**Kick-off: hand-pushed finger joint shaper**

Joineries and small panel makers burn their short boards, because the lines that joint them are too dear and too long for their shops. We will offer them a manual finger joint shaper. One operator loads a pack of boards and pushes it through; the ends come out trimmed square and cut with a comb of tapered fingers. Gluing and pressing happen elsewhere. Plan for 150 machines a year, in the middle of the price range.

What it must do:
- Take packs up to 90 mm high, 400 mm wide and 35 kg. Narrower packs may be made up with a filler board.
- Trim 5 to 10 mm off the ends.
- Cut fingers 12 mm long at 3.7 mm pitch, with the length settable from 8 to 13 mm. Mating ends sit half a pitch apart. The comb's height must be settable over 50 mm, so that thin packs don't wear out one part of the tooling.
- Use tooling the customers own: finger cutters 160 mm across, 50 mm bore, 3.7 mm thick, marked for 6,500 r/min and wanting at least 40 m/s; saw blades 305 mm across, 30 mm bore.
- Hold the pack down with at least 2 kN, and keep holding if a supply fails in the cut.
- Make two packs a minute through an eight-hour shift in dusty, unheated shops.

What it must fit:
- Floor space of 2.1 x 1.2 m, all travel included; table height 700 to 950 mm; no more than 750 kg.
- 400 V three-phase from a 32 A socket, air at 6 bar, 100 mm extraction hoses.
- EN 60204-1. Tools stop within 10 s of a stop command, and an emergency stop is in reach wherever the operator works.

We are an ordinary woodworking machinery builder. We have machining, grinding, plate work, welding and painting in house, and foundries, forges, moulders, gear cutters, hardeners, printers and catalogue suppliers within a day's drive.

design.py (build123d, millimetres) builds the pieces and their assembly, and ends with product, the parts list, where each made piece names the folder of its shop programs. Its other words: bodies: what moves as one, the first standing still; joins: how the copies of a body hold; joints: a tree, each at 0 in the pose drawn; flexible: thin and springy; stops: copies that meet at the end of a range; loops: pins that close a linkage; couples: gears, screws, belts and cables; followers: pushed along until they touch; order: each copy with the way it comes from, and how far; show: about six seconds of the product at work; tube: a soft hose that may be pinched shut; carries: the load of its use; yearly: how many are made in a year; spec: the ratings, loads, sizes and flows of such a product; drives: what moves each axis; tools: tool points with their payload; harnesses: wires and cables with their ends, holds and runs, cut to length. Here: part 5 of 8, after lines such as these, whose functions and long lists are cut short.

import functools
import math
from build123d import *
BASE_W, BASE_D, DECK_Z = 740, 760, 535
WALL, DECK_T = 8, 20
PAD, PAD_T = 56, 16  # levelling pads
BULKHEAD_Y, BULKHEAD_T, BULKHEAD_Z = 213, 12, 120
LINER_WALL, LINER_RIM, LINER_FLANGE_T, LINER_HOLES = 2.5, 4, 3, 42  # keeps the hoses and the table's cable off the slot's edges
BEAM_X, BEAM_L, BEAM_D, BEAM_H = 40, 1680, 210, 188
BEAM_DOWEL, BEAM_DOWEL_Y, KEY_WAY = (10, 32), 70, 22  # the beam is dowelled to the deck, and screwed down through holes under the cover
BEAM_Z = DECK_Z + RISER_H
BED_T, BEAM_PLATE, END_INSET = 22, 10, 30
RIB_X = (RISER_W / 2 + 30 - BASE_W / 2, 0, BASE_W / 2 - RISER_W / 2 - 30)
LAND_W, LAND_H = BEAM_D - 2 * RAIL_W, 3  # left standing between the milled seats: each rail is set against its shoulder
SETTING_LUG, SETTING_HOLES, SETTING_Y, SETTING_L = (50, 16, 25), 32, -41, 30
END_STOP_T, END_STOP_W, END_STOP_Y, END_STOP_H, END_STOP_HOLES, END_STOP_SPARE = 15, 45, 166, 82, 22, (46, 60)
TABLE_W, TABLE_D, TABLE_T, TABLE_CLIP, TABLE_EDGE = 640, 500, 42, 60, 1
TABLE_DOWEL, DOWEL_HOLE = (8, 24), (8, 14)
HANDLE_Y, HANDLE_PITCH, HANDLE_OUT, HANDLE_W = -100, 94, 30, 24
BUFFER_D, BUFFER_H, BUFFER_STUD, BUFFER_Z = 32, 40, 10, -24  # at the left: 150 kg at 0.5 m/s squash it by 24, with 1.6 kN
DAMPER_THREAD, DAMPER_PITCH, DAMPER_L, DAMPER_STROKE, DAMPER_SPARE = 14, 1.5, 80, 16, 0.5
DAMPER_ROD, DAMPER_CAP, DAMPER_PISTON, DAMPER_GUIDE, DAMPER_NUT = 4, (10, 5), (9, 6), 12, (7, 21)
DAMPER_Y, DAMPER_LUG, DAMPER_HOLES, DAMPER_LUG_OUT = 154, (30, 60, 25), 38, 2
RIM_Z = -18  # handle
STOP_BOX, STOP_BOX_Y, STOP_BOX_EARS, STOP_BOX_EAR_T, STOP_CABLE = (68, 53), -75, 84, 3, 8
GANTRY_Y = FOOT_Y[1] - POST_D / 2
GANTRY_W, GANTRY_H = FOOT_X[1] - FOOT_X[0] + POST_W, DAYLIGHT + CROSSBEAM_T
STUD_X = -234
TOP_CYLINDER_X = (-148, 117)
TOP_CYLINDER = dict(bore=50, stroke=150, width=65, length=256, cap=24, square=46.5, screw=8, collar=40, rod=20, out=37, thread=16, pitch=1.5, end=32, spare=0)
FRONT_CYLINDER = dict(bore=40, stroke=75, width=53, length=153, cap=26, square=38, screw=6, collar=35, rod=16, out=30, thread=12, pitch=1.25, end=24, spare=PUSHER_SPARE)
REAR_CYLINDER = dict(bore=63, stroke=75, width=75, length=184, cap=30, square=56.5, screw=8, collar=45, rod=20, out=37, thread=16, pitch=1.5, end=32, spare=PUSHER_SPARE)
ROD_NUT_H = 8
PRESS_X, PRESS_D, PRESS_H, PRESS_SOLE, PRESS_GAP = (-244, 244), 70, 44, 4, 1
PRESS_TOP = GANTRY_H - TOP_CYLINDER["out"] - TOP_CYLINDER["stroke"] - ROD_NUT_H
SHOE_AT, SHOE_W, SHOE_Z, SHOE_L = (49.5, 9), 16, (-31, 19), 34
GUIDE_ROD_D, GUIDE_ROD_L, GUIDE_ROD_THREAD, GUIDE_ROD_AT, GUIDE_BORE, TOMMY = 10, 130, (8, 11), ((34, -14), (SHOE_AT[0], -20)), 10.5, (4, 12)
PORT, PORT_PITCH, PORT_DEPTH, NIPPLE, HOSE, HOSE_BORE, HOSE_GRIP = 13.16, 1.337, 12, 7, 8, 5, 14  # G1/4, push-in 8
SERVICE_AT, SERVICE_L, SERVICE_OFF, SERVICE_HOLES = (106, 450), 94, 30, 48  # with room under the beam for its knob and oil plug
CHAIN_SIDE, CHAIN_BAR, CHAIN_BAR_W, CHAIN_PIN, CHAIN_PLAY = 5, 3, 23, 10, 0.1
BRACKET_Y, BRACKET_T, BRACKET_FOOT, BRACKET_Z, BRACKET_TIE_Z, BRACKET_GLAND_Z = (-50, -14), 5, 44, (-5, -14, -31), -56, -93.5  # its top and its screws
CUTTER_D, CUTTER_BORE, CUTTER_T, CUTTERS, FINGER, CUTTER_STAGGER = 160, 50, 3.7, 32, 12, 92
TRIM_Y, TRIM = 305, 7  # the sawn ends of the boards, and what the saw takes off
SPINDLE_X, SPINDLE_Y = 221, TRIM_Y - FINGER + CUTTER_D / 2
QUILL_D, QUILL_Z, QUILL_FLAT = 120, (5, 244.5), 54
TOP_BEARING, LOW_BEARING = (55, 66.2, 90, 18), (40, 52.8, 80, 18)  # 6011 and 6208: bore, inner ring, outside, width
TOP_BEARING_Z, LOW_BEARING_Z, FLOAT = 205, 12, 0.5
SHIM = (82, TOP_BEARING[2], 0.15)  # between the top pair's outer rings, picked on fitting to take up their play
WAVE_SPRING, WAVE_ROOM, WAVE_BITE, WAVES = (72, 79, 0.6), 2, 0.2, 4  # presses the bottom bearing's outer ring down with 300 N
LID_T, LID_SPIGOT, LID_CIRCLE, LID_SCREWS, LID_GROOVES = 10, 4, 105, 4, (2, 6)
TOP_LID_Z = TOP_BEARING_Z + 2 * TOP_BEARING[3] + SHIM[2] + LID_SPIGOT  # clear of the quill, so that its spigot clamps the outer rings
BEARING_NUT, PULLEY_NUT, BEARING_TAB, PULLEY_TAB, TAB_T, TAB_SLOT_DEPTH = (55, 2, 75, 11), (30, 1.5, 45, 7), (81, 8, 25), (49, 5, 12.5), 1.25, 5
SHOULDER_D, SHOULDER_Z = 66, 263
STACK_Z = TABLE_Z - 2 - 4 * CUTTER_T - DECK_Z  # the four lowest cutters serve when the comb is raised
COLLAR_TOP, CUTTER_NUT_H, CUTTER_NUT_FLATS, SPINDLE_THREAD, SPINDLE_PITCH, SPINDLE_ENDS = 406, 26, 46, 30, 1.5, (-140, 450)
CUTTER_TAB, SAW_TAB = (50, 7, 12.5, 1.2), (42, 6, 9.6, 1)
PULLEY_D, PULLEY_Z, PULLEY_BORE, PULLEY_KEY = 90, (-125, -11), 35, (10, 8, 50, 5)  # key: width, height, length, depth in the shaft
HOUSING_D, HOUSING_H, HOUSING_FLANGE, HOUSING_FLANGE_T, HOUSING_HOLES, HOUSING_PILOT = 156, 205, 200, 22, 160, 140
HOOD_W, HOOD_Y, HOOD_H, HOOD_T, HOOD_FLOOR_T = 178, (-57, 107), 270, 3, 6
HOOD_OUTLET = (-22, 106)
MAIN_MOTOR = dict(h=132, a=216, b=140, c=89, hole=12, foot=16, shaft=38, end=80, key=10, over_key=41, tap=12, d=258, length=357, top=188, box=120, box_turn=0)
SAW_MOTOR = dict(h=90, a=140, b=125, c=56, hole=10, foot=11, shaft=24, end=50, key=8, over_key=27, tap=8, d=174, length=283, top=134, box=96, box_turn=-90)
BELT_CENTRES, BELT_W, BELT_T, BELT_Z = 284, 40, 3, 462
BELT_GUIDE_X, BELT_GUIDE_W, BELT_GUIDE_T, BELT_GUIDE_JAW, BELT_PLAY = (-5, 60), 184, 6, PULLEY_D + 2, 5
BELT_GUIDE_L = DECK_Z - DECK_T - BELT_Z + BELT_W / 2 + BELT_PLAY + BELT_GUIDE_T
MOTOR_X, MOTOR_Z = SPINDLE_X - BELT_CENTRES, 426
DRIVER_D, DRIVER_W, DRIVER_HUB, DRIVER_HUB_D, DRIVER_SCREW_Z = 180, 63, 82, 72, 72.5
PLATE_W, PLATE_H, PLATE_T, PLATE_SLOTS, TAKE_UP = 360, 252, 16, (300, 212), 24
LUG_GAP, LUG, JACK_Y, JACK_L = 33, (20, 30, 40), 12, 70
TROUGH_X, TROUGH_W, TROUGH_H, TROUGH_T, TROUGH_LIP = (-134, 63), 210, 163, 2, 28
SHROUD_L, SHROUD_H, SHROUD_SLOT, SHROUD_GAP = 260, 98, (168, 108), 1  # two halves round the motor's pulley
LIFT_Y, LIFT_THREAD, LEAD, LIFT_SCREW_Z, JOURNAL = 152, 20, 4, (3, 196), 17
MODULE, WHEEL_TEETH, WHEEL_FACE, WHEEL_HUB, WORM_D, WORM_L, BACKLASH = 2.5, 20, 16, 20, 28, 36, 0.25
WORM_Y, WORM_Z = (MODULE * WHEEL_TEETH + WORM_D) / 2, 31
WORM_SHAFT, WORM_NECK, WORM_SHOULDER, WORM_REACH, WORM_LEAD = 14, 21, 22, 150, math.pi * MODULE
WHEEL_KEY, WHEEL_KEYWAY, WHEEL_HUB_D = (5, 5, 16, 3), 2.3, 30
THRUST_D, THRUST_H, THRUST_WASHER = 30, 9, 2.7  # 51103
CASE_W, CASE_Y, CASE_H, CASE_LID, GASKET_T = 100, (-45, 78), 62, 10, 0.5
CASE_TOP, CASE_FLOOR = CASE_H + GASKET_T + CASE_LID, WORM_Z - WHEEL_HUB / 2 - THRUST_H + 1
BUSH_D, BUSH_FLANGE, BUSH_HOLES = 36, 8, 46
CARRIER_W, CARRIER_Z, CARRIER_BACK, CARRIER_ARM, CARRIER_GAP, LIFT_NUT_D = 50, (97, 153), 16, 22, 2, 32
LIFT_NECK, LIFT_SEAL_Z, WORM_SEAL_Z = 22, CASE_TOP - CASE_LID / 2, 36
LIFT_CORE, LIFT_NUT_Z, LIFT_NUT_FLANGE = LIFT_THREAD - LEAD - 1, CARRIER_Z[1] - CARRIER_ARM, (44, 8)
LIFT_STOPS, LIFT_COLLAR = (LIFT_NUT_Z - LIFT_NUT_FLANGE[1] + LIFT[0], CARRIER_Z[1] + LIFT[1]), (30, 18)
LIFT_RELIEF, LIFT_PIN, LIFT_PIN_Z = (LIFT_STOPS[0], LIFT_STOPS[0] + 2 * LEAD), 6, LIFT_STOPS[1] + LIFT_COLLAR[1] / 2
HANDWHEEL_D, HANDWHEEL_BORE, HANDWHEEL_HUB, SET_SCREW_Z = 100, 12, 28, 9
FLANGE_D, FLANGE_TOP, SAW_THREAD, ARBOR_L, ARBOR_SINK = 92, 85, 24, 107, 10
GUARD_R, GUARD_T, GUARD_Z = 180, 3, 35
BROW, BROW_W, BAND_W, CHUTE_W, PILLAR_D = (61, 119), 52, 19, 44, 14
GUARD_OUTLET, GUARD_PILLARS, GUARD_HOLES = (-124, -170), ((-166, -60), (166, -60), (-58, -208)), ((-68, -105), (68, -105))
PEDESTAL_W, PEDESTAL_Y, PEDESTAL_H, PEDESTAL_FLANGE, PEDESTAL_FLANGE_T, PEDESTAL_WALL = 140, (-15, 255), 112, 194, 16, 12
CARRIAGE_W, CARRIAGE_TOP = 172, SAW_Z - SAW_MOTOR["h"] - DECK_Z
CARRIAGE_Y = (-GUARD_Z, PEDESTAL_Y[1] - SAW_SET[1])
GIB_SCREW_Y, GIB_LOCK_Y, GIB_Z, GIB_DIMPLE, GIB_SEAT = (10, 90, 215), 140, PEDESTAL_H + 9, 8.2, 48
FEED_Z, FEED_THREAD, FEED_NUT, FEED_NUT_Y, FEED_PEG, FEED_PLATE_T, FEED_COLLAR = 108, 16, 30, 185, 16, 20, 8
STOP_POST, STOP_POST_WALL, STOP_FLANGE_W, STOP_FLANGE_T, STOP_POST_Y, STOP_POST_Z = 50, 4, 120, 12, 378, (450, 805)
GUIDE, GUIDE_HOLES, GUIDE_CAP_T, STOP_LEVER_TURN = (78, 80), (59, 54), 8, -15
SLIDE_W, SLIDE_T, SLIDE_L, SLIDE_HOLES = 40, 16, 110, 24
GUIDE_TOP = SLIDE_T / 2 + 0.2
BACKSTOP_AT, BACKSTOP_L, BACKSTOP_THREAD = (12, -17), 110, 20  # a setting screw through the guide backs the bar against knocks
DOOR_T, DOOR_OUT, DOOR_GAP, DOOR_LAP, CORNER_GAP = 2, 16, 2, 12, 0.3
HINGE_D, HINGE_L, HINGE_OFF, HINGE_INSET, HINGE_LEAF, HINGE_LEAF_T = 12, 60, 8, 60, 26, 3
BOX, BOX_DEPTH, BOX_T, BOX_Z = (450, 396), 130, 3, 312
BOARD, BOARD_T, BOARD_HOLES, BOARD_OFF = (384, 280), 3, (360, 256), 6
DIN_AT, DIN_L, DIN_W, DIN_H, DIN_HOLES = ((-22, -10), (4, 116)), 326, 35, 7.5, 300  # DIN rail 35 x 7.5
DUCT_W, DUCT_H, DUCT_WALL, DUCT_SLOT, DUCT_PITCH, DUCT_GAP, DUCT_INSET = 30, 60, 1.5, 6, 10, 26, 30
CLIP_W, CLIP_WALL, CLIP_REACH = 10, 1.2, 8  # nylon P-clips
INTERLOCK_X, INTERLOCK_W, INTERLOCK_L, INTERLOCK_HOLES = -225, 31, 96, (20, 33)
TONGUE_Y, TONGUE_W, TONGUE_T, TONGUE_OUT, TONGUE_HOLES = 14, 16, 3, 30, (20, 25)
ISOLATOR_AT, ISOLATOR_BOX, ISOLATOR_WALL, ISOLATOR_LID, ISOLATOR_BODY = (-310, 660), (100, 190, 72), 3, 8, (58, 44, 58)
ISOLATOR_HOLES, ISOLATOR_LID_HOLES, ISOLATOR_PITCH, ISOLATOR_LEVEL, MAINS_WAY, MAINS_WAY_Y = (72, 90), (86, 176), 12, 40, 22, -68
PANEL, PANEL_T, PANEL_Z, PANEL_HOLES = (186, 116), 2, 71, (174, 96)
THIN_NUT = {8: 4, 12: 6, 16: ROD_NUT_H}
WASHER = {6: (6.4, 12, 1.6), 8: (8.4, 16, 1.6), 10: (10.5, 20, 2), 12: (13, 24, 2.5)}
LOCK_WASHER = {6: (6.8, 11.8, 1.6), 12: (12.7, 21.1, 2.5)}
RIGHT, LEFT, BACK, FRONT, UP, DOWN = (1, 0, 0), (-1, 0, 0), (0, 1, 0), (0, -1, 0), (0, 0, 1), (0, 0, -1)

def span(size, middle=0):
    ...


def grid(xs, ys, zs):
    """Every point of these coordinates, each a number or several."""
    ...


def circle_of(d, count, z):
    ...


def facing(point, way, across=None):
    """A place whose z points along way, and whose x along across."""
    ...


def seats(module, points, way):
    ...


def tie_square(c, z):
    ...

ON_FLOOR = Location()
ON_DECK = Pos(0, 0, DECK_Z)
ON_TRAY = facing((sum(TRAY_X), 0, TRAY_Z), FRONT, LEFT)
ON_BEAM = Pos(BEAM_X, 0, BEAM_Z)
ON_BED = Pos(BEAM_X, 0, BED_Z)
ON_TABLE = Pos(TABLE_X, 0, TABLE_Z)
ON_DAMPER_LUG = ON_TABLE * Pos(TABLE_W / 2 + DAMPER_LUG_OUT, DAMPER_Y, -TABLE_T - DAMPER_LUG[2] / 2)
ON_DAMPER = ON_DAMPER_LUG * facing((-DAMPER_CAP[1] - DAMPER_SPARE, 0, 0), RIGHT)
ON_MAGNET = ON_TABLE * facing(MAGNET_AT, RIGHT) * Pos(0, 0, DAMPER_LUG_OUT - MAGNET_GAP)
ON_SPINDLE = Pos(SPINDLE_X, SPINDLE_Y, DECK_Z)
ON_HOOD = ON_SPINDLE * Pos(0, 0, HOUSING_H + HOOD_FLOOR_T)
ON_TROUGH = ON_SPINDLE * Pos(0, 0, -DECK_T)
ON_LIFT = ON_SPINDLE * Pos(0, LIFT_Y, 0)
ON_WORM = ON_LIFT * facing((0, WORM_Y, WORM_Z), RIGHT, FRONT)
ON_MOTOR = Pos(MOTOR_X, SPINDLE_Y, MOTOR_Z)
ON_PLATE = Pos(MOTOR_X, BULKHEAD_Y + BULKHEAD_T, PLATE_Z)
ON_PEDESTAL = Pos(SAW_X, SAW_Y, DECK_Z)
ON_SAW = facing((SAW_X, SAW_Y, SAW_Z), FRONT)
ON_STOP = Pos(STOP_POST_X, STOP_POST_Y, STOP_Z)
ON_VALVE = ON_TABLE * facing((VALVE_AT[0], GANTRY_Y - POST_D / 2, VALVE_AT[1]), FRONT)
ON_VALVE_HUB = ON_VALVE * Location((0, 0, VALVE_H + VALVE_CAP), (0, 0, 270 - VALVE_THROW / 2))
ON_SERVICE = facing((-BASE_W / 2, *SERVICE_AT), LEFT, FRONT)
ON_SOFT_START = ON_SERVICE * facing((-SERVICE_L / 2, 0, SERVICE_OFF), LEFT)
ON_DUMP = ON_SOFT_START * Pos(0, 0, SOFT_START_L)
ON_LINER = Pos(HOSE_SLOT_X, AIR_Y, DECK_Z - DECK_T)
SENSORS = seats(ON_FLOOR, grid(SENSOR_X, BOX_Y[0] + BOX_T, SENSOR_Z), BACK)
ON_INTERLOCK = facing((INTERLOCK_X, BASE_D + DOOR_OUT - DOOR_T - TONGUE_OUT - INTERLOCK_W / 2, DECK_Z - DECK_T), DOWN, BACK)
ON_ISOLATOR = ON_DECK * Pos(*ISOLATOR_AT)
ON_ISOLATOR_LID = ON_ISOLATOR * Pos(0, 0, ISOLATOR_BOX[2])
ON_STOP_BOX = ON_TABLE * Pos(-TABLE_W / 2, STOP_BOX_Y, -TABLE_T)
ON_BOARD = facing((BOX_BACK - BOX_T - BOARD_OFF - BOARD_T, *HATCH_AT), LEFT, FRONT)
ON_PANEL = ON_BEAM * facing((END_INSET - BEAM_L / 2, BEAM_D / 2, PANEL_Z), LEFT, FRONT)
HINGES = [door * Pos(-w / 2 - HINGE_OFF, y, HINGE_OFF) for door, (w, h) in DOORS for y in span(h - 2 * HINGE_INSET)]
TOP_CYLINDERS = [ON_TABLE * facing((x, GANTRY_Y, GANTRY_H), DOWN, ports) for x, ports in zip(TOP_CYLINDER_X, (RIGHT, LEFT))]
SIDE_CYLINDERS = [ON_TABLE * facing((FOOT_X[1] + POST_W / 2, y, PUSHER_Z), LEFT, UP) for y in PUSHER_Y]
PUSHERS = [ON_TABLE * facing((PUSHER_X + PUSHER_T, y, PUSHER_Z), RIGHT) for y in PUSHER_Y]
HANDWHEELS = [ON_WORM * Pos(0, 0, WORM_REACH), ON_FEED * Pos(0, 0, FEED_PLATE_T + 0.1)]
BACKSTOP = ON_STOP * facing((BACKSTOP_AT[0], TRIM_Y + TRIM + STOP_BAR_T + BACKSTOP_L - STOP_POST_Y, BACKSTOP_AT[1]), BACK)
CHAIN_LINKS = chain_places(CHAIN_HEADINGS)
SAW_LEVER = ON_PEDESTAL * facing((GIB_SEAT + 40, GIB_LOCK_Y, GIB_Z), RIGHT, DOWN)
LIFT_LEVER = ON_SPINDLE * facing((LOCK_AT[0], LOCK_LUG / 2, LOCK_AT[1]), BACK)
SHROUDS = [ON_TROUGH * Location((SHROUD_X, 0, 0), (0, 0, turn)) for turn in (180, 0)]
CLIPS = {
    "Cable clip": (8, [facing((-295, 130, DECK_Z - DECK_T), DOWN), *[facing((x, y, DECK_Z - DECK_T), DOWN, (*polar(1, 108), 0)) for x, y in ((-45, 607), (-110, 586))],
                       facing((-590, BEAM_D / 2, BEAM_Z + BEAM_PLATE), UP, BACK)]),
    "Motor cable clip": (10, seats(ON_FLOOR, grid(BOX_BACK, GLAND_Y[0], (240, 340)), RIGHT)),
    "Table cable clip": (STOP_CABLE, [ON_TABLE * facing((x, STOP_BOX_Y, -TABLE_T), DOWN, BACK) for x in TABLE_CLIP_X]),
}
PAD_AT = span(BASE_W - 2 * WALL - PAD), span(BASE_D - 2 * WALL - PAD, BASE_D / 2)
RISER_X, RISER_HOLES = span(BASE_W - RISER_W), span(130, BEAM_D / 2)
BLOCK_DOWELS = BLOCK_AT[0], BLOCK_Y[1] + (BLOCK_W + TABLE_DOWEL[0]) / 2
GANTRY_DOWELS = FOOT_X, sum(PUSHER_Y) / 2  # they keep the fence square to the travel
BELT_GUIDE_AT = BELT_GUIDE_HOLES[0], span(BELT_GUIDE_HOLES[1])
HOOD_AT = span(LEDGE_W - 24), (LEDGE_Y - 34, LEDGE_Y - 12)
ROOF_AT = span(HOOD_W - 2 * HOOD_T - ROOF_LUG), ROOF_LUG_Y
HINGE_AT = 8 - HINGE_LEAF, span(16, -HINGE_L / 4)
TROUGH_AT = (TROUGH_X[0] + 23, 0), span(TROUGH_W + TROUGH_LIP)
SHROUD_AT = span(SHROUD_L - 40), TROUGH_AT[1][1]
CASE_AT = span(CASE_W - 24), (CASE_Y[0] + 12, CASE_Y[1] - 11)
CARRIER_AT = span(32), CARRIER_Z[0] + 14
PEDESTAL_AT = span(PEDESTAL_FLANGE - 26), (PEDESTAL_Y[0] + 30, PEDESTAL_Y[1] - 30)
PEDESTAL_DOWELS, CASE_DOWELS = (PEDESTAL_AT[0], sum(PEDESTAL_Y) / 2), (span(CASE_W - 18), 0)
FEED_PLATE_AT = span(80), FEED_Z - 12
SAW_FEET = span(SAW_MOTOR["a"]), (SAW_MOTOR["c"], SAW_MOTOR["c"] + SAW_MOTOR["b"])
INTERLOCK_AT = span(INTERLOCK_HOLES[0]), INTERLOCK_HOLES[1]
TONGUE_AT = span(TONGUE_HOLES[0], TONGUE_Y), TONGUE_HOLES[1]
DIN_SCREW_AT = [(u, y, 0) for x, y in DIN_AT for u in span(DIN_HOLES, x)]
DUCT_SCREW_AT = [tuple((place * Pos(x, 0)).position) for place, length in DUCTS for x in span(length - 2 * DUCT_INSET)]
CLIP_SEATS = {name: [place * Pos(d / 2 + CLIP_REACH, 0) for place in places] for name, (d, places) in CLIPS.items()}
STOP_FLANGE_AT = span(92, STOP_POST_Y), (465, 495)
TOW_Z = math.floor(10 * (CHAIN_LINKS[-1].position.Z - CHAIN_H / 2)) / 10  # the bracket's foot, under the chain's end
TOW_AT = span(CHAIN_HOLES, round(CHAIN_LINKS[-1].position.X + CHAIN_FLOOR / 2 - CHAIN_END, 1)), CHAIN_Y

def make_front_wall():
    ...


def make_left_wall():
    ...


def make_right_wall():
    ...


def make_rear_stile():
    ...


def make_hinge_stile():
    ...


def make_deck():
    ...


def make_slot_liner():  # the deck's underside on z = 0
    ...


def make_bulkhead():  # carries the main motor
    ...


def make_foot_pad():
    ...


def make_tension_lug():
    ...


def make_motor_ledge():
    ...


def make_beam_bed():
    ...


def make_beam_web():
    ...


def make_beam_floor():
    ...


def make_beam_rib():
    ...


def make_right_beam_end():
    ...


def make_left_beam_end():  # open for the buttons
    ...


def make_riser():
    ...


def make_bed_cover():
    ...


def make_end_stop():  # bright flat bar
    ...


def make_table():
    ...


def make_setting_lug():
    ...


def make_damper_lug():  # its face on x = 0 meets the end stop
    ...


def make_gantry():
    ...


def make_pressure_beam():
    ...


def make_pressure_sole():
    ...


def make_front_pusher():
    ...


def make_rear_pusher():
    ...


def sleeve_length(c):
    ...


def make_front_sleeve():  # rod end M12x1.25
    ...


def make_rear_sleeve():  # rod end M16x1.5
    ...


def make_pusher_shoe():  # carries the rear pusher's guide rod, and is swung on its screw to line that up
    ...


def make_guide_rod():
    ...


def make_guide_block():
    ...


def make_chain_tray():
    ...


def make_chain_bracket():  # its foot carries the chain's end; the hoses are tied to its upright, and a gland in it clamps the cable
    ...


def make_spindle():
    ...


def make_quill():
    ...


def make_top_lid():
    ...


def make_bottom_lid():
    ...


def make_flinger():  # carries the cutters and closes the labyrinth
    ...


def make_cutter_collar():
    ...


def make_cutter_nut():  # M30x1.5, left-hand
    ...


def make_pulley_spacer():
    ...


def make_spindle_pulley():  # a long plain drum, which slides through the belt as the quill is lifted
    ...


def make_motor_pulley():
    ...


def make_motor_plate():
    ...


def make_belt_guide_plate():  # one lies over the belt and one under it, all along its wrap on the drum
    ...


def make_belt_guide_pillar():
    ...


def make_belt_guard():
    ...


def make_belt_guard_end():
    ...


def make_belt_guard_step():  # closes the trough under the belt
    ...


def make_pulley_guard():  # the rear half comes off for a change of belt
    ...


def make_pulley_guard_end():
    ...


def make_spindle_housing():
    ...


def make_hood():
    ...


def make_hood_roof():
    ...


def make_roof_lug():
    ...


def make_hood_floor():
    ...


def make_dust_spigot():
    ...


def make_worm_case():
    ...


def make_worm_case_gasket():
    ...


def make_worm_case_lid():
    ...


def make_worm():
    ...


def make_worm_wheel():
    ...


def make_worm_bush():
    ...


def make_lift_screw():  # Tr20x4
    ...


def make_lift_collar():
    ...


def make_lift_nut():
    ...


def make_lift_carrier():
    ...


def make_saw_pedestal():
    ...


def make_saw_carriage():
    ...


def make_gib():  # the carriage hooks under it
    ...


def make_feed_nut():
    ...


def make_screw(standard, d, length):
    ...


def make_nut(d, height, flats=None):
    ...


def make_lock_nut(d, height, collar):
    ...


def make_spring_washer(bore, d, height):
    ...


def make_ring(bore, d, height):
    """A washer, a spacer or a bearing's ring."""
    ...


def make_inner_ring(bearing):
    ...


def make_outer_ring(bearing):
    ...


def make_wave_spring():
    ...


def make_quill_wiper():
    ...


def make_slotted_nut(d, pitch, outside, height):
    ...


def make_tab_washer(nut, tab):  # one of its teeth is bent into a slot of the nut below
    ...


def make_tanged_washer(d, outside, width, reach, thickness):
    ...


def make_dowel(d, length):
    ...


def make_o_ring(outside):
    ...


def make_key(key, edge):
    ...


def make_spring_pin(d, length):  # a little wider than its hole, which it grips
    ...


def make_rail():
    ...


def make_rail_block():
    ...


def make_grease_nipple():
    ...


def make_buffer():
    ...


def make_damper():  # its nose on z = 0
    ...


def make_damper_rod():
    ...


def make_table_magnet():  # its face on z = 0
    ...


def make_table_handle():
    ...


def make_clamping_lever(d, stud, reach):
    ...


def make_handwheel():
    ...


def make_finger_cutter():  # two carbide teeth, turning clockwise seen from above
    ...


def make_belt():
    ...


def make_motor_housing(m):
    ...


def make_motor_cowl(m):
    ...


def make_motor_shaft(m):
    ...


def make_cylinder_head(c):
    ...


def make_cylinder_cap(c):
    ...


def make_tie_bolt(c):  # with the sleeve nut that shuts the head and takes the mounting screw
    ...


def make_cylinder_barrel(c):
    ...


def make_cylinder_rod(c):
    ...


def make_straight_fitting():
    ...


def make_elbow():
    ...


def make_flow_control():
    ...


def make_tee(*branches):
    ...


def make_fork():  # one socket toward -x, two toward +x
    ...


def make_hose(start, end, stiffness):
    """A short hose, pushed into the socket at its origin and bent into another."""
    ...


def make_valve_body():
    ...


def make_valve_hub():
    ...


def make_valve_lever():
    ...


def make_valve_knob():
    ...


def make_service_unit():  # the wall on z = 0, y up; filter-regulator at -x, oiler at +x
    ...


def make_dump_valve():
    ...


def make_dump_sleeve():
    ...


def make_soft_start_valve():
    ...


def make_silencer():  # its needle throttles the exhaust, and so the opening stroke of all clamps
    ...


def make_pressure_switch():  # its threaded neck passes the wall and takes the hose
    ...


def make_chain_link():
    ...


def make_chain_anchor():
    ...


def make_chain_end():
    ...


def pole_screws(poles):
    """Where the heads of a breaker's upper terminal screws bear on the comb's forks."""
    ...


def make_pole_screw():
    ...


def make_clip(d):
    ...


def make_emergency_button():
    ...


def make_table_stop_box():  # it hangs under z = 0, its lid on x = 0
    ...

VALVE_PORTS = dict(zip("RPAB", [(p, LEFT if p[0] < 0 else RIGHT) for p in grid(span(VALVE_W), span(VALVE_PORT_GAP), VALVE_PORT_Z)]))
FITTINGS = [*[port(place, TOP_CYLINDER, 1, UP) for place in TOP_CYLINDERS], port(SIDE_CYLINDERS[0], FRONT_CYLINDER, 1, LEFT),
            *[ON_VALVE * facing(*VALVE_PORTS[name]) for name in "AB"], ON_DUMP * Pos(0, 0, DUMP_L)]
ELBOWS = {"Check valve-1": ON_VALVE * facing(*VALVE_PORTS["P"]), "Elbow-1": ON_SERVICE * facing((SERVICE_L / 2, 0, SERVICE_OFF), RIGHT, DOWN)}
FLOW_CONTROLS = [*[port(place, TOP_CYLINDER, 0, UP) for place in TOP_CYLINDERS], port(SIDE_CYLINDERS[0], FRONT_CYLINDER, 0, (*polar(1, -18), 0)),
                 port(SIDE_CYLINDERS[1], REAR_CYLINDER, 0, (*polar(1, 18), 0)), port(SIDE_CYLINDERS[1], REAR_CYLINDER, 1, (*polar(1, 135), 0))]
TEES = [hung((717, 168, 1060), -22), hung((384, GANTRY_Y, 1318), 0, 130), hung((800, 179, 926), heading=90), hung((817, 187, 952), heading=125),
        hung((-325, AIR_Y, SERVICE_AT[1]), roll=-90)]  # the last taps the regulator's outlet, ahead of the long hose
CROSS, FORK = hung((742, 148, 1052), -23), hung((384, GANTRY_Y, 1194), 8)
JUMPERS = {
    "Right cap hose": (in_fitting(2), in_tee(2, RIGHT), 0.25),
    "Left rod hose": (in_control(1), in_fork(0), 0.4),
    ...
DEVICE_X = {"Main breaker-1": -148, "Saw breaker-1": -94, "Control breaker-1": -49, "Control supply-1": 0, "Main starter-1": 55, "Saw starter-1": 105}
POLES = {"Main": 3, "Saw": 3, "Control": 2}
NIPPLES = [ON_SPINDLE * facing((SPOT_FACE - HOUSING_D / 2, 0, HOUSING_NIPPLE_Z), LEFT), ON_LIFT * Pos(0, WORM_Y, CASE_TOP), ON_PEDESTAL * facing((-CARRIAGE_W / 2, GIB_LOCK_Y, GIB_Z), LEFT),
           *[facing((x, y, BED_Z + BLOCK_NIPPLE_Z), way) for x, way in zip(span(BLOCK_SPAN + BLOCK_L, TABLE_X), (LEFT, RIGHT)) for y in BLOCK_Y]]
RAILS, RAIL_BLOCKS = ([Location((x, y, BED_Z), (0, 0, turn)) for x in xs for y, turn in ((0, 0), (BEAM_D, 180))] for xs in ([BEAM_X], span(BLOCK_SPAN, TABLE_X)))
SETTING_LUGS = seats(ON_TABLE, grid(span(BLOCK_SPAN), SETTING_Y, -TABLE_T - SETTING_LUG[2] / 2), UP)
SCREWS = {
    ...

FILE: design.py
    "Tow screw": ("ISO10642", 4, 16, seats(ON_FLOOR, grid(*TOW_AT, TOW_Z + CHAIN_BAR + CHAIN_PLAY), UP)),
    "Liner screw": ("ISO7380", 4, 12, seats(ON_LINER, grid(0, span(LINER_HOLES), -LINER_FLANGE_T), DOWN)),
    "Service unit screw": ("ISO4762", 5, 10, seats(ON_SERVICE, grid(0, span(SERVICE_HOLES, -10), 3), UP)),
    "Housing screw": ("ISO4017", 12, 40, seats(ON_SPINDLE, grid(span(HOUSING_HOLES), span(HOUSING_HOLES), -DECK_T), DOWN)),
    "Top lid screw": ("ISO4762", 6, 16, seats(ON_SPINDLE, circle_of(LID_CIRCLE, LID_SCREWS, TOP_LID_Z + LID_T - 6), UP)),
    "Bottom lid screw": ("ISO4762", 6, 16, seats(ON_SPINDLE, circle_of(LID_CIRCLE, LID_SCREWS, QUILL_Z[0] - LID_T + 6), DOWN)),
    "Hood screw": ("ISO4762", 6, 20, seats(ON_HOOD, grid(*HOOD_AT, 0), UP)),
    "Roof screw": ("ISO4762", 6, 12, seats(ON_HOOD, grid(*ROOF_AT, HOOD_H + HOOD_T), UP)),
    "Carrier screw": ("ISO4762", 8, 25, seats(ON_SPINDLE, grid(CARRIER_AT[0], QUILL_FLAT + CARRIER_BACK, CARRIER_AT[1]), BACK)),
    "Worm case screw": ("ISO4762", 8, 90, seats(ON_LIFT, grid(*CASE_AT, CASE_TOP), UP)),
    "Worm bush screw": ("ISO4762", 5, 16, seats(ON_WORM, grid(0, span(BUSH_HOLES), CASE_W / 2 + BUSH_FLANGE), UP)),
    "Handwheel screw": ("ISO4026", 6, 10, [place * facing((HANDWHEEL_BORE / 2 + 9, 0, SET_SCREW_Z), RIGHT) for place in HANDWHEELS]),
    "Motor plate screw": ("ISO4017", 12, 35, seats(ON_PLATE, grid(span(PLATE_SLOTS[0]), PLATE_T + WASHER[12][2] + LOCK_WASHER[12][2], span(PLATE_SLOTS[1])), BACK)),
    "Main motor screw": ("ISO4017", 10, 30, seats(ON_PLATE, grid(span(MAIN_MOTOR["a"]), PLATE_T + MAIN_MOTOR["foot"] + WASHER[10][2], span(MAIN_MOTOR["b"])), BACK)),
    "Tension screw": ("ISO4017", 12, JACK_L, seats(ON_PLATE, [(PLATE_W / 2 + JACK_L, JACK_Y, 0)], RIGHT)),
    "Pulley screw": ("ISO4026", 8, 12, seats(ON_MOTOR, [(0, MAIN_MOTOR["over_key"] - MAIN_MOTOR["shaft"] / 2 + 12, DRIVER_SCREW_Z)], BACK)),
    "Belt guide screw": ("ISO4762", 10, 100, seats(ON_TROUGH, grid(*BELT_GUIDE_AT, -BELT_GUIDE_L - WASHER[10][2]), DOWN)),
    "Belt guard screw": ("ISO4762", 6, 12, seats(ON_TROUGH, grid(*TROUGH_AT, -TROUGH_T), DOWN)),
    "Pulley guard screw": ("ISO4762", 6, 12, [place for half in SHROUDS for place in seats(half, grid(*SHROUD_AT, -TROUGH_T), DOWN)]),
    "Pedestal screw": ("ISO4762", 10, 35, seats(ON_PEDESTAL, grid(*PEDESTAL_AT, PEDESTAL_FLANGE_T), UP)),
    "Feed plate screw": ("ISO4762", 8, 35, seats(ON_PEDESTAL, grid(FEED_PLATE_AT[0], PEDESTAL_Y[1] + FEED_PLATE_T, FEED_PLATE_AT[1]), BACK)),
    "Gib screw": ("ISO4026", 8, 45, seats(ON_PEDESTAL, grid(GIB_SEAT + 45, GIB_SCREW_Y, GIB_Z), RIGHT)),
    "Saw motor screw": ("ISO4017", 8, 25, seats(ON_PEDESTAL, grid(*SAW_FEET, CARRIAGE_TOP + SAW_MOTOR["foot"] + WASHER[8][2]), UP)),
    "Arbor screw": ("ISO4762", 8, 60, seats(ON_SAW, [(0, 0, ARBOR_L - ARBOR_SINK)], UP)),
    "Guard screw": ("ISO7380", 8, 16, seats(ON_SAW, [(*p, GUARD_Z + GUARD_T) for p in GUARD_HOLES], UP)),
    "Guard cover screw": ("ISO7380", 6, 12, seats(ON_SAW, [(*p, GUARD_Z + 2 * GUARD_T + CHUTE_W) for p in GUARD_PILLARS], UP)),
    "Stop post screw": ("ISO4017", 8, 20, seats(ON_FLOOR, grid(-BASE_W / 2 - STOP_FLANGE_T, *STOP_FLANGE_AT), LEFT)),
    "Stop cap screw": ("ISO10642", 6, 20, seats(ON_STOP, grid(*map(span, GUIDE_HOLES), GUIDE_TOP + GUIDE_CAP_T), UP)),
    "Stop bar screw": ("ISO10642", 6, 20, seats(ON_STOP, grid(span(SLIDE_HOLES), TRIM_Y + TRIM - STOP_POST_Y, 0), FRONT)),
    "Backstop screw": ("ISO4017", 8, BACKSTOP_L, [BACKSTOP]),
    "Hinge screw": ("ISO7380", 5, 10, [place * Pos(*p) for place in HINGES for p in grid(*HINGE_AT, HINGE_LEAF_T - HINGE_OFF)]),
    "Switch plate screw": ("ISO4762", 6, 20, seats(ON_BOARD, grid(*map(span, BOARD_HOLES), 0), UP)),
    "DIN rail screw": ("ISO7380", 5, 8, seats(ON_BOARD * Pos(0, 0, 1), DIN_SCREW_AT, UP)),
    "Duct screw": ("ISO7380", 5, 8, seats(ON_BOARD * Pos(0, 0, DUCT_WALL), DUCT_SCREW_AT, UP)),
    "Clip screw": ("ISO4762", 4, 10, [place * Pos(0, 0, 2 * CLIP_WALL) for place in CLIP_SEATS["Cable clip"] + CLIP_SEATS["Motor cable clip"]]),
    "Door switch screw": ("ISO4762", 4, 40, seats(ON_INTERLOCK, grid(*INTERLOCK_AT, INTERLOCK_W), UP)),
    "Tongue screw": ("ISO7380", 4, 12, seats(ON_INTERLOCK, grid(INTERLOCK_W / 2 + TONGUE_OUT + DOOR_T, *TONGUE_AT), RIGHT)),
    "Isolator screw": ("ISO7380", 4, 12, seats(ON_ISOLATOR, grid(*map(span, ISOLATOR_HOLES), ISOLATOR_WALL), UP)),
    "Isolator lid screw": ("ISO7380", 4, 16, seats(ON_ISOLATOR_LID, grid(*map(span, ISOLATOR_LID_HOLES), ISOLATOR_LID), UP)),
    "Panel screw": ("ISO7380", 5, 10, seats(ON_PANEL, grid(*map(span, PANEL_HOLES), PANEL_T), UP)),
}


def screws(use):
    *size, places = SCREWS[use]
    return [place * make_screw(*size) for place in places]


def washers(use, under=0):
    _, d, _, places = SCREWS[use]
    return [place * Pos(0, 0, -under - WASHER[d][2]) * make_ring(*WASHER[d]) for place in places]


def tie_bolts(c, *places):
    bolt = make_tie_bolt(c)
    return [place * Pos(*p) * bolt for place in places for p in tie_square(c, 0)]


def jumper(name):
    (_, start), (_, end), stiffness = JUMPERS[name]
    return start * make_hose(start, end, stiffness)


def on_rail(row, x):
    return ON_BOARD * Pos(x, DIN_AT[row][1], DIN_H)


def breaker_screws(name):
    return [on_rail(0, DEVICE_X[f"{name} breaker-1"]) * Pos(*p) * make_pole_screw() for p in pole_screws(POLES[name])]


def clips(name):
    d, places = CLIPS[name]
    return [place * make_clip(d) for place in places]


if __name__ == "__main__":
    in_guard = ON_SAW * Pos(0, 0, GUARD_Z + GUARD_T)
    top_bearings = [ON_SPINDLE * Pos(0, 0, TOP_BEARING_Z + k * TOP_BEARING[3]) for k in range(2)]
    thrust = ON_LIFT * Pos(0, 0, WORM_Z - WHEEL_HUB / 2)
    assembly = Compound(children=[
        ON_DECK * make_deck(),  # Deck-1
        ON_FLOOR * make_front_wall(),  # Front wall-1
        Pos(-BASE_W / 2, 0, 0) * make_left_wall(),  # Left wall-1
        Pos(BASE_W / 2 - WALL, 0, 0) * make_right_wall(),  # Right wall-1
        Pos(-BASE_W / 2, BASE_D - WALL / 2, 0) * make_rear_stile(),  # Rear stile-1
        Location((BASE_W / 2, BASE_D - WALL / 2, 0), (0, 0, 180)) * make_hinge_stile(),  # Hinge stile-1
        Pos(0, BULKHEAD_Y, BULKHEAD_Z) * make_bulkhead(),  # Bulkhead-1
        *[Pos(*p) * make_foot_pad() for p in grid(*PAD_AT, 0)],  # Foot pad
        ON_PLATE * Pos(PLATE_W / 2 + LUG_GAP, 0, 0) * make_tension_lug(),  # Tension lug-1
        ON_PLATE * Pos(0, 0, -PLATE_H / 2) * make_motor_ledge(),  # Motor ledge-1
        ON_LINER * make_slot_liner(),  # Slot liner-1
        *screws("Liner screw"),  # Liner screw
        *screws("Levelling screw"),  # Levelling screw
        *[Pos(*p) * make_nut(16, THIN_NUT[16]) for p in grid(*PAD_AT, PAD_T)],  # Levelling nut

        ON_BED * make_beam_bed(),  # Beam bed-1
        *[ON_BEAM * Pos(0, y, 0) * make_beam_web() for y in span(BEAM_D - WALL, BEAM_D / 2)],  # Beam web
        ON_BEAM * make_beam_floor(),  # Beam floor-1
        *[Pos(x, 0, BEAM_Z) * make_beam_rib() for x in RIB_X],  # Beam rib
        ON_BEAM * Pos(END_INSET + (BEAM_PLATE - BEAM_L) / 2, 0, 0) * make_left_beam_end(),  # Left beam end-1
        ON_BEAM * Pos((BEAM_L - BEAM_PLATE) / 2 - END_INSET, 0, 0) * make_right_beam_end(),  # Right beam end-1
        *[Pos(x, 0, DECK_Z) * make_riser() for x in RISER_X],  # Riser
        *[Pos(*p) * make_dowel(*BEAM_DOWEL) for p in grid(RISER_X, BEAM_DOWEL_Y, DECK_Z - DECK_T)],  # Beam dowel
        *screws("Beam screw"),  # Beam screw
        *[place * make_rail() for place in RAILS],  # Rail
        *screws("Rail screw"),  # Rail screw
        *screws("Catch screw"),  # Catch screw
        ON_BED * Pos(0, 0, LAND_H) * make_bed_cover(),  # Bed cover-1
        *screws("Cover screw"),  # Cover screw
        *[ON_BED * Pos(x, END_STOP_Y, 0) * make_end_stop() for x in span(BEAM_L + END_STOP_T)],  # End stop
        *screws("End stop screw"),  # End stop screw

        ON_TABLE * make_table(),  # Table-1
        *[place * make_rail_block() for place in RAIL_BLOCKS],  # Rail block
        *screws("Block screw"),  # Block screw
        *[place * make_dowel(*TABLE_DOWEL) for place in seats(ON_TABLE, grid(*BLOCK_DOWELS, -TABLE_T - TABLE_DOWEL[1] / 2), UP)],  # Block dowel
        *[place * make_setting_lug() for place in SETTING_LUGS],  # Setting lug
        *screws("Lug screw"),  # Lug screw
        *screws("Setting screw"),  # Setting screw
        *[lug * facing((0, -SETTING_LUG[1] / 2, 0), FRONT) * make_nut(8, THIN_NUT[8]) for lug in SETTING_LUGS],  # Setting nut
        ON_TABLE * facing((-TABLE_W / 2, END_STOP_Y, BUFFER_Z), LEFT) * make_buffer(),  # Buffer-1
        ON_DAMPER_LUG * make_damper_lug(),  # Damper lug-1
        *screws("Damper screw"),  # Damper screw
        ON_DAMPER * make_damper(),  # Damper-1
        ON_DAMPER * make_damper_rod(),  # Damper rod-1
        ON_DAMPER_LUG * facing((-DAMPER_LUG[0], 0, 0), LEFT) * make_nut(DAMPER_THREAD, *DAMPER_NUT),  # Damper nut-1
        ON_MAGNET * make_table_magnet(),  # Table magnet-1
        *screws("Magnet screw"),  # Magnet screw
        ON_TABLE * facing((-TABLE_W / 2, HANDLE_Y, RIM_Z), LEFT) * make_table_handle(),  # Table handle-1
        *screws("Handle screw"),  # Handle screw
        ON_STOP_BOX * make_table_stop_box(),  # Table stop box-1
        ON_STOP_BOX * facing((0, 0, -STOP_BOX[0] / 2), LEFT) * make_emergency_button(),  # Table emergency stop-1
        *screws("Stop box screw"),  # Stop box screw
        *clips("Table cable clip"),  # Table cable clip
        *screws("Table clip screw"),  # Table clip screw
        ON_TABLE * make_gantry(),  # Gantry-1
        *[place * make_dowel(*TABLE_DOWEL) for place in seats(ON_TABLE, grid(*GANTRY_DOWELS, -TABLE_DOWEL[1] / 2), UP)],  # Gantry dowel
        *screws("Gantry screw"),  # Gantry screw
        *screws("Gantry stud"),  # Gantry stud
        ON_TABLE * Pos(STUD_X, GANTRY_Y, GANTRY_H) * make_nut(8, THIN_NUT[8]),  # Stud nut-1

        *[place * make_cylinder_head(TOP_CYLINDER) for place in TOP_CYLINDERS],  # Top cylinder head
        *[place * make_cylinder_cap(TOP_CYLINDER) for place in TOP_CYLINDERS],  # Top cylinder cap
        *[place * make_cylinder_barrel(TOP_CYLINDER) for place in TOP_CYLINDERS],  # Top cylinder barrel
        *[place * make_cylinder_rod(TOP_CYLINDER) for place in TOP_CYLINDERS],  # Top cylinder rod
        *tie_bolts(TOP_CYLINDER, *TOP_CYLINDERS),  # Top cylinder bolt
        *screws("Top cylinder screw"),  # Top cylinder screw
        *[ON_TABLE * Pos(x, GANTRY_Y, PRESS_TOP) * make_nut(16, ROD_NUT_H) for x in TOP_CYLINDER_X],  # Top rod nut
        ON_TABLE * Pos(0, GANTRY_Y, PRESS_GAP + PRESS_SOLE) * make_pressure_beam(),  # Pressure beam-1
        ON_TABLE * Pos(0, GANTRY_Y, PRESS_GAP) * make_pressure_sole(),  # Pressure sole-1
        SIDE_CYLINDERS[0] * make_cylinder_head(FRONT_CYLINDER),  # Front cylinder head-1
        SIDE_CYLINDERS[0] * make_cylinder_cap(FRONT_CYLINDER),  # Front cylinder cap-1
        SIDE_CYLINDERS[0] * make_cylinder_barrel(FRONT_CYLINDER),  # Front cylinder barrel-1
        SIDE_CYLINDERS[0] * make_cylinder_rod(FRONT_CYLINDER),  # Front cylinder rod-1
        *tie_bolts(FRONT_CYLINDER, SIDE_CYLINDERS[0]),  # Front cylinder bolt
        *screws("Front cylinder screw"),  # Front cylinder screw
        PUSHERS[0] * make_front_pusher(),  # Front pusher-1
        PUSHERS[0] * make_front_sleeve(),  # Front sleeve-1
        PUSHERS[0] * Pos(0, 0, sleeve_length(FRONT_CYLINDER)) * make_nut(12, THIN_NUT[12]),  # Front rod nut-1
        SIDE_CYLINDERS[1] * make_cylinder_head(REAR_CYLINDER),  # Rear cylinder head-1
        SIDE_CYLINDERS[1] * make_cylinder_cap(REAR_CYLINDER),  # Rear cylinder cap-1
        SIDE_CYLINDERS[1] * make_cylinder_barrel(REAR_CYLINDER),  # Rear cylinder barrel-1
        SIDE_CYLINDERS[1] * make_cylinder_rod(REAR_CYLINDER),  # Rear cylinder rod-1
        *tie_bolts(REAR_CYLINDER, SIDE_CYLINDERS[1]),  # Rear cylinder bolt
        *screws("Rear cylinder screw"),  # Rear cylinder screw
        PUSHERS[1] * make_rear_pusher(),  # Rear pusher-1
        PUSHERS[1] * make_rear_sleeve(),  # Rear sleeve-1
        PUSHERS[1] * Pos(0, 0, sleeve_length(REAR_CYLINDER)) * make_nut(16, THIN_NUT[16]),  # Rear rod nut-1
        PUSHERS[1] * make_pusher_shoe(),  # Pusher shoe-1
        *screws("Shoe screw"),  # Shoe screw
        *[place * Pos(*at, z) * make_guide_rod() for place, at, z in zip(PUSHERS, GUIDE_ROD_AT, (0, SHOE_L))],  # Guide rod
        ON_TABLE * make_guide_block(),  # Guide block-1
        *screws("Guide block screw"),  # Guide block screw

        ON_VALVE * make_valve_body(),  # Hand valve-1
        ON_VALVE_HUB * make_valve_hub(),  # Valve hub-1
        ON_VALVE_HUB * make_valve_lever(),  # Valve lever-1
        ON_VALVE_HUB * make_valve_knob(),  # Valve knob-1
        *screws("Valve cap screw"),  # Valve cap screw
        *screws("Valve screw"),  # Valve screw
        *[place * make_straight_fitting() for place in FITTINGS],  # Straight fitting
        ELBOWS["Check valve-1"] * make_elbow(),  # Check valve-1
        ELBOWS["Elbow-1"] * make_elbow(),  # Elbow-1
        ON_VALVE * facing(*VALVE_PORTS["R"]) * make_silencer(),  # Silencer-1
        *[place * make_flow_control() for place in FLOW_CONTROLS],  # Flow control
        *[place * make_tee(UP) for place in TEES],  # Hose tee
        CROSS * make_tee(UP, DOWN),  # Hose cross-1
        FORK * make_fork(),  # Hose fork-1
        *[place * make_pressure_switch() for place in SENSORS],  # Pressure switch
        *[place * Pos(0, 0, -BOX_T - 4) * make_nut(PORT, 4, 17) for place in SENSORS],  # Pressure switch nut
        jumper("Right cap hose"),  # Right cap hose-1
        jumper("Left rod hose"),  # Left rod hose-1
        jumper("Rear rod hose"),  # Rear rod hose-1
        jumper("Front cap hose"),  # Front cap hose-1
        jumper("Opening hose"),  # Opening hose-1
        jumper("Clamping hose"),  # Clamping hose-1
        jumper("Regulator hose"),  # Regulator hose-1
        ON_SERVICE * make_service_unit(),  # Service unit-1
        ON_DUMP * make_dump_valve(),  # Dump valve-1
        ON_DUMP * make_dump_sleeve(),  # Dump sleeve-1
        ON_SOFT_START * make_soft_start_valve(),  # Soft start valve-1
        *screws("Service unit screw"),  # Service unit screw
        ON_TRAY * make_chain_tray(),  # Chain tray-1
        *screws("Tray screw"),  # Tray screw
        CHAIN_LINKS[0] * make_chain_anchor(),  # Chain anchor-1
        *screws("Chain screw"),  # Chain screw
        *[place * make_chain_link() for place in CHAIN_LINKS[:-1]],  # Chain link
        CHAIN_LINKS[-1] * make_chain_end(),  # Chain end-1
        *screws("Tow screw"),  # Tow screw
        *[place * make_lock_nut(4, 3.2, 5) for place in seats(ON_FLOOR, grid(*TOW_AT, TOW_Z - BRACKET_T), DOWN)],  # Tow nut
        ON_TABLE * make_chain_bracket(),  # Chain bracket-1
        *screws("Bracket screw"),  # Bracket screw

        ON_SPINDLE * make_spindle_housing(),  # Spindle housing-1
        *screws("Housing screw"),  # Housing screw
        ON_SPINDLE * Pos(0, 0, HOUSING_H) * make_quill_wiper(),  # Quill wiper-1
        LIFT_LEVER * make_clamping_lever(12, 40, 92),  # Lift lock lever-1
        ON_SPINDLE * make_quill(),  # Quill-1
        ON_SPINDLE * make_spindle(),  # Spindle-1
        *[place * make_inner_ring(TOP_BEARING) for place in top_bearings],  # Top bearing inner ring
        *[place * Pos(0, 0, k * SHIM[2]) * make_outer_ring(TOP_BEARING) for k, place in enumerate(top_bearings)],  # Top bearing outer ring
        top_bearings[1] * make_ring(*SHIM),  # Bearing shim-1
        ON_SPINDLE * Pos(0, 0, LOW_BEARING_Z + LOW_BEARING[3] - WAVE_BITE / 2) * make_wave_spring(),  # Wave spring-1
        ON_SPINDLE * Pos(0, 0, LOW_BEARING_Z) * make_inner_ring(LOW_BEARING),  # Bottom bearing inner ring-1
        ON_SPINDLE * Pos(0, 0, LOW_BEARING_Z) * make_outer_ring(LOW_BEARING),  # Bottom bearing outer ring-1
        ON_SPINDLE * Pos(0, 0, TOP_BEARING_Z - TAB_T) * make_tab_washer(BEARING_NUT, BEARING_TAB),  # Bearing tab washer-1
        ON_SPINDLE * Pos(0, 0, TOP_BEARING_Z - TAB_T - BEARING_NUT[3]) * make_slotted_nut(*BEARING_NUT),  # Bearing nut-1

        ON_SPINDLE * Pos(0, 0, TOP_LID_Z) * make_top_lid(),  # Top lid-1
        ON_SPINDLE * facing((0, 0, QUILL_Z[0]), DOWN) * make_bottom_lid(),  # Bottom lid-1
        *screws("Top lid screw"),  # Top lid screw
        *screws("Bottom lid screw"),  # Bottom lid screw
        ON_SPINDLE * Pos(0, 0, PULLEY_Z[1]) * make_pulley_spacer(),  # Pulley spacer-1
        ON_SPINDLE * facing((PULLEY_BORE / 2 - PULLEY_KEY[3], 0, sum(PULLEY_Z) / 2), RIGHT, UP) * make_key(PULLEY_KEY, 0.5),  # Pulley key-1
        ON_SPINDLE * Pos(0, 0, PULLEY_Z[0]) * make_spindle_pulley(),  # Spindle pulley-1
        ON_SPINDLE * Pos(0, 0, PULLEY_Z[0] - TAB_T) * make_tab_washer(PULLEY_NUT, PULLEY_TAB),  # Pulley tab washer-1
        ON_SPINDLE * Pos(0, 0, PULLEY_Z[0] - TAB_T - PULLEY_NUT[3]) * make_slotted_nut(*PULLEY_NUT),  # Pulley nut-1
        ON_SPINDLE * Pos(0, 0, SHOULDER_Z) * make_flinger(),  # Flinger-1
        *[ON_SPINDLE * Location((0, 0, STACK_Z + k * CUTTER_T), (0, 0, k * CUTTER_STAGGER)) * make_finger_cutter() for k in range(CUTTERS)],  # Finger cutter
        ON_SPINDLE * Pos(0, 0, STACK_Z + CUTTERS * CUTTER_T) * make_cutter_collar(),  # Cutter collar-1
        ON_SPINDLE * Pos(0, 0, COLLAR_TOP) * make_tanged_washer(SPINDLE_THREAD, *CUTTER_TAB),  # Cutter lock washer-1
        ON_SPINDLE * Pos(0, 0, COLLAR_TOP + CUTTER_TAB[-1]) * make_cutter_nut(),  # Cutter nut-1
        ON_HOOD * make_hood_floor(),  # Hood floor-1
        ON_HOOD * make_hood(),  # Hood-1
        *[place * make_roof_lug() for place in seats(ON_HOOD, grid(*ROOF_AT, HOOD_H), UP)],  # Roof lug
        ON_HOOD * Pos(0, 0, HOOD_H) * make_hood_roof(),  # Hood roof-1
        *screws("Roof screw"),  # Roof screw
        ON_HOOD * facing((HOOD_OUTLET[0], HOOD_Y[1], HOOD_OUTLET[1]), BACK) * make_dust_spigot(),  # Dust spigot-1
        *screws("Hood screw"),  # Hood screw

        ON_LIFT * make_worm_case(),  # Worm case-1
        ON_LIFT * Pos(0, 0, CASE_H) * make_worm_case_gasket(),  # Worm case gasket-1
        ON_LIFT * Pos(0, 0, CASE_H + GASKET_T) * make_worm_case_lid(),  # Worm case lid-1
        *[place * make_dowel(6, 30) for place in seats(ON_LIFT, grid(*CASE_DOWELS, -DECK_T), UP)],  # Worm case dowel
        ON_LIFT * Pos(0, 0, LIFT_SEAL_Z) * make_o_ring(LIFT_NECK),  # Lift screw seal-1
        ON_WORM * Pos(0, 0, WORM_SEAL_Z) * make_o_ring(WORM_SHAFT),  # Worm seal-1
        *[place * make_grease_nipple() for place in NIPPLES],  # Grease nipple
        *screws("Worm case screw"),  # Worm case screw
        thrust * Pos(0, 0, -THRUST_H) * make_ring(JOURNAL + 1, THRUST_D, THRUST_H - THRUST_WASHER),  # Thrust bearing seat-1
        thrust * Pos(0, 0, -THRUST_WASHER) * make_ring(JOURNAL, THRUST_D, THRUST_WASHER),  # Thrust bearing washer-1
        ON_LIFT * Pos(0, 0, WORM_Z) * make_worm_wheel(),  # Worm wheel-1
        ON_LIFT * facing((JOURNAL / 2 - WHEEL_KEY[3], 0, WORM_Z), RIGHT, UP) * make_key(WHEEL_KEY, 0.3),  # Wheel key-1
        ON_LIFT * make_lift_screw(),  # Lift screw-1
        ON_LIFT * Pos(0, 0, LIFT_PIN_Z) * make_lift_collar(),  # Lift collar-1
        ON_LIFT * facing((LIFT_COLLAR[0] / 2, 0, LIFT_PIN_Z), LEFT, UP) * make_spring_pin(LIFT_PIN, LIFT_COLLAR[0]),  # Lift collar pin-1
        ON_WORM * make_worm(),  # Worm-1
        ON_WORM * make_worm_bush(),  # Worm bush-1
        *screws("Worm bush screw"),  # Worm bush screw
        ON_LIFT * Pos(0, 0, LIFT_NUT_Z) * make_lift_nut(),  # Lift nut-1
        ON_SPINDLE * make_lift_carrier(),  # Lift carrier-1
        *screws("Carrier screw"),  # Carrier screw
        *[place * make_handwheel() for place in HANDWHEELS],  # Handwheel
        *screws("Handwheel screw"),  # Handwheel screw

        ON_PLATE * make_motor_plate(),  # Motor plate-1
        *washers("Motor plate screw", LOCK_WASHER[12][2]),  # Motor plate washer
        *[place * Pos(0, 0, -LOCK_WASHER[12][2]) * make_spring_washer(*LOCK_WASHER[12]) for place in SCREWS["Motor plate screw"][-1]],  # Motor plate lock washer
        *screws("Motor plate screw"),  # Motor plate screw
        *screws("Tension screw"),  # Tension screw
        ON_PLATE * facing((PLATE_W / 2 + LUG_GAP + LUG[0], JACK_Y, 0), RIGHT) * make_nut(12, THIN_NUT[12]),  # Tension nut-1
        ON_MOTOR * make_motor_housing(MAIN_MOTOR),  # Main motor housing-1
        ON_MOTOR * make_motor_cowl(MAIN_MOTOR),  # Main motor cowl-1
        ON_MOTOR * make_motor_shaft(MAIN_MOTOR),  # Main motor shaft-1
        *washers("Main motor screw"),  # Main motor washer
        *screws("Main motor screw"),  # Main motor screw
        ON_MOTOR * make_motor_pulley(),  # Motor pulley-1
        *screws("Pulley screw"),  # Pulley screw
        Pos(MOTOR_X, SPINDLE_Y, BELT_Z) * make_belt(),  # Belt-1
        *[Pos(SPINDLE_X, SPINDLE_Y, z - BELT_GUIDE_T / 2) * make_belt_guide_plate() for z in span(BELT_W + 2 * BELT_PLAY + BELT_GUIDE_T, BELT_Z)],  # Belt guide plate
        *[ON_TROUGH * Pos(*p) * make_belt_guide_pillar() for p in grid(*BELT_GUIDE_AT, 0)],  # Belt guide pillar
        *washers("Belt guide screw"),  # Belt guide washer
        *screws("Belt guide screw"),  # Belt guide screw
        ON_TROUGH * make_belt_guard(),  # Belt guard-1
        ON_TROUGH * Pos(TROUGH_X[1], 0, 0) * make_belt_guard_end(),  # Belt guard end-1
        ON_TROUGH * Pos(TROUGH_X[0] - TROUGH_T, 0, 0) * make_belt_guard_step(),  # Belt guard step-1
        *screws("Belt guard screw"),  # Belt guard screw
        *[place * make_pulley_guard() for place in SHROUDS],  # Pulley guard
        SHROUDS[0] * Pos(SHROUD_L / 2, 0, 0) * make_pulley_guard_end(),  # Pulley guard end-1
        *screws("Pulley guard screw"),  # Pulley guard screw

        ON_PEDESTAL * make_saw_pedestal(),  # Saw pedestal-1
        *screws("Pedestal screw"),  # Pedestal screw
        *[place * make_dowel(8, 30) for place in seats(ON_PEDESTAL, grid(*PEDESTAL_DOWELS, PEDESTAL_FLANGE_T), DOWN)],  # Pedestal dowel
        ON_PEDESTAL * make_saw_carriage(),  # Saw carriage-1
        ON_PEDESTAL * Pos(0, CARRIAGE_Y[1] - 1, PEDESTAL_H) * make_gib(),  # Gib-1
        *screws("Gib screw"),  # Gib screw
        *[place * make_nut(8, THIN_NUT[8]) for place in seats(ON_PEDESTAL, grid(CARRIAGE_W / 2, GIB_SCREW_Y, GIB_Z), RIGHT)],  # Gib nut
        SAW_LEVER * make_clamping_lever(8, 40, 63),  # Saw lock lever-1
        ON_PEDESTAL * Pos(0, FEED_NUT_Y, FEED_Z) * make_feed_nut(),  # Feed nut-1
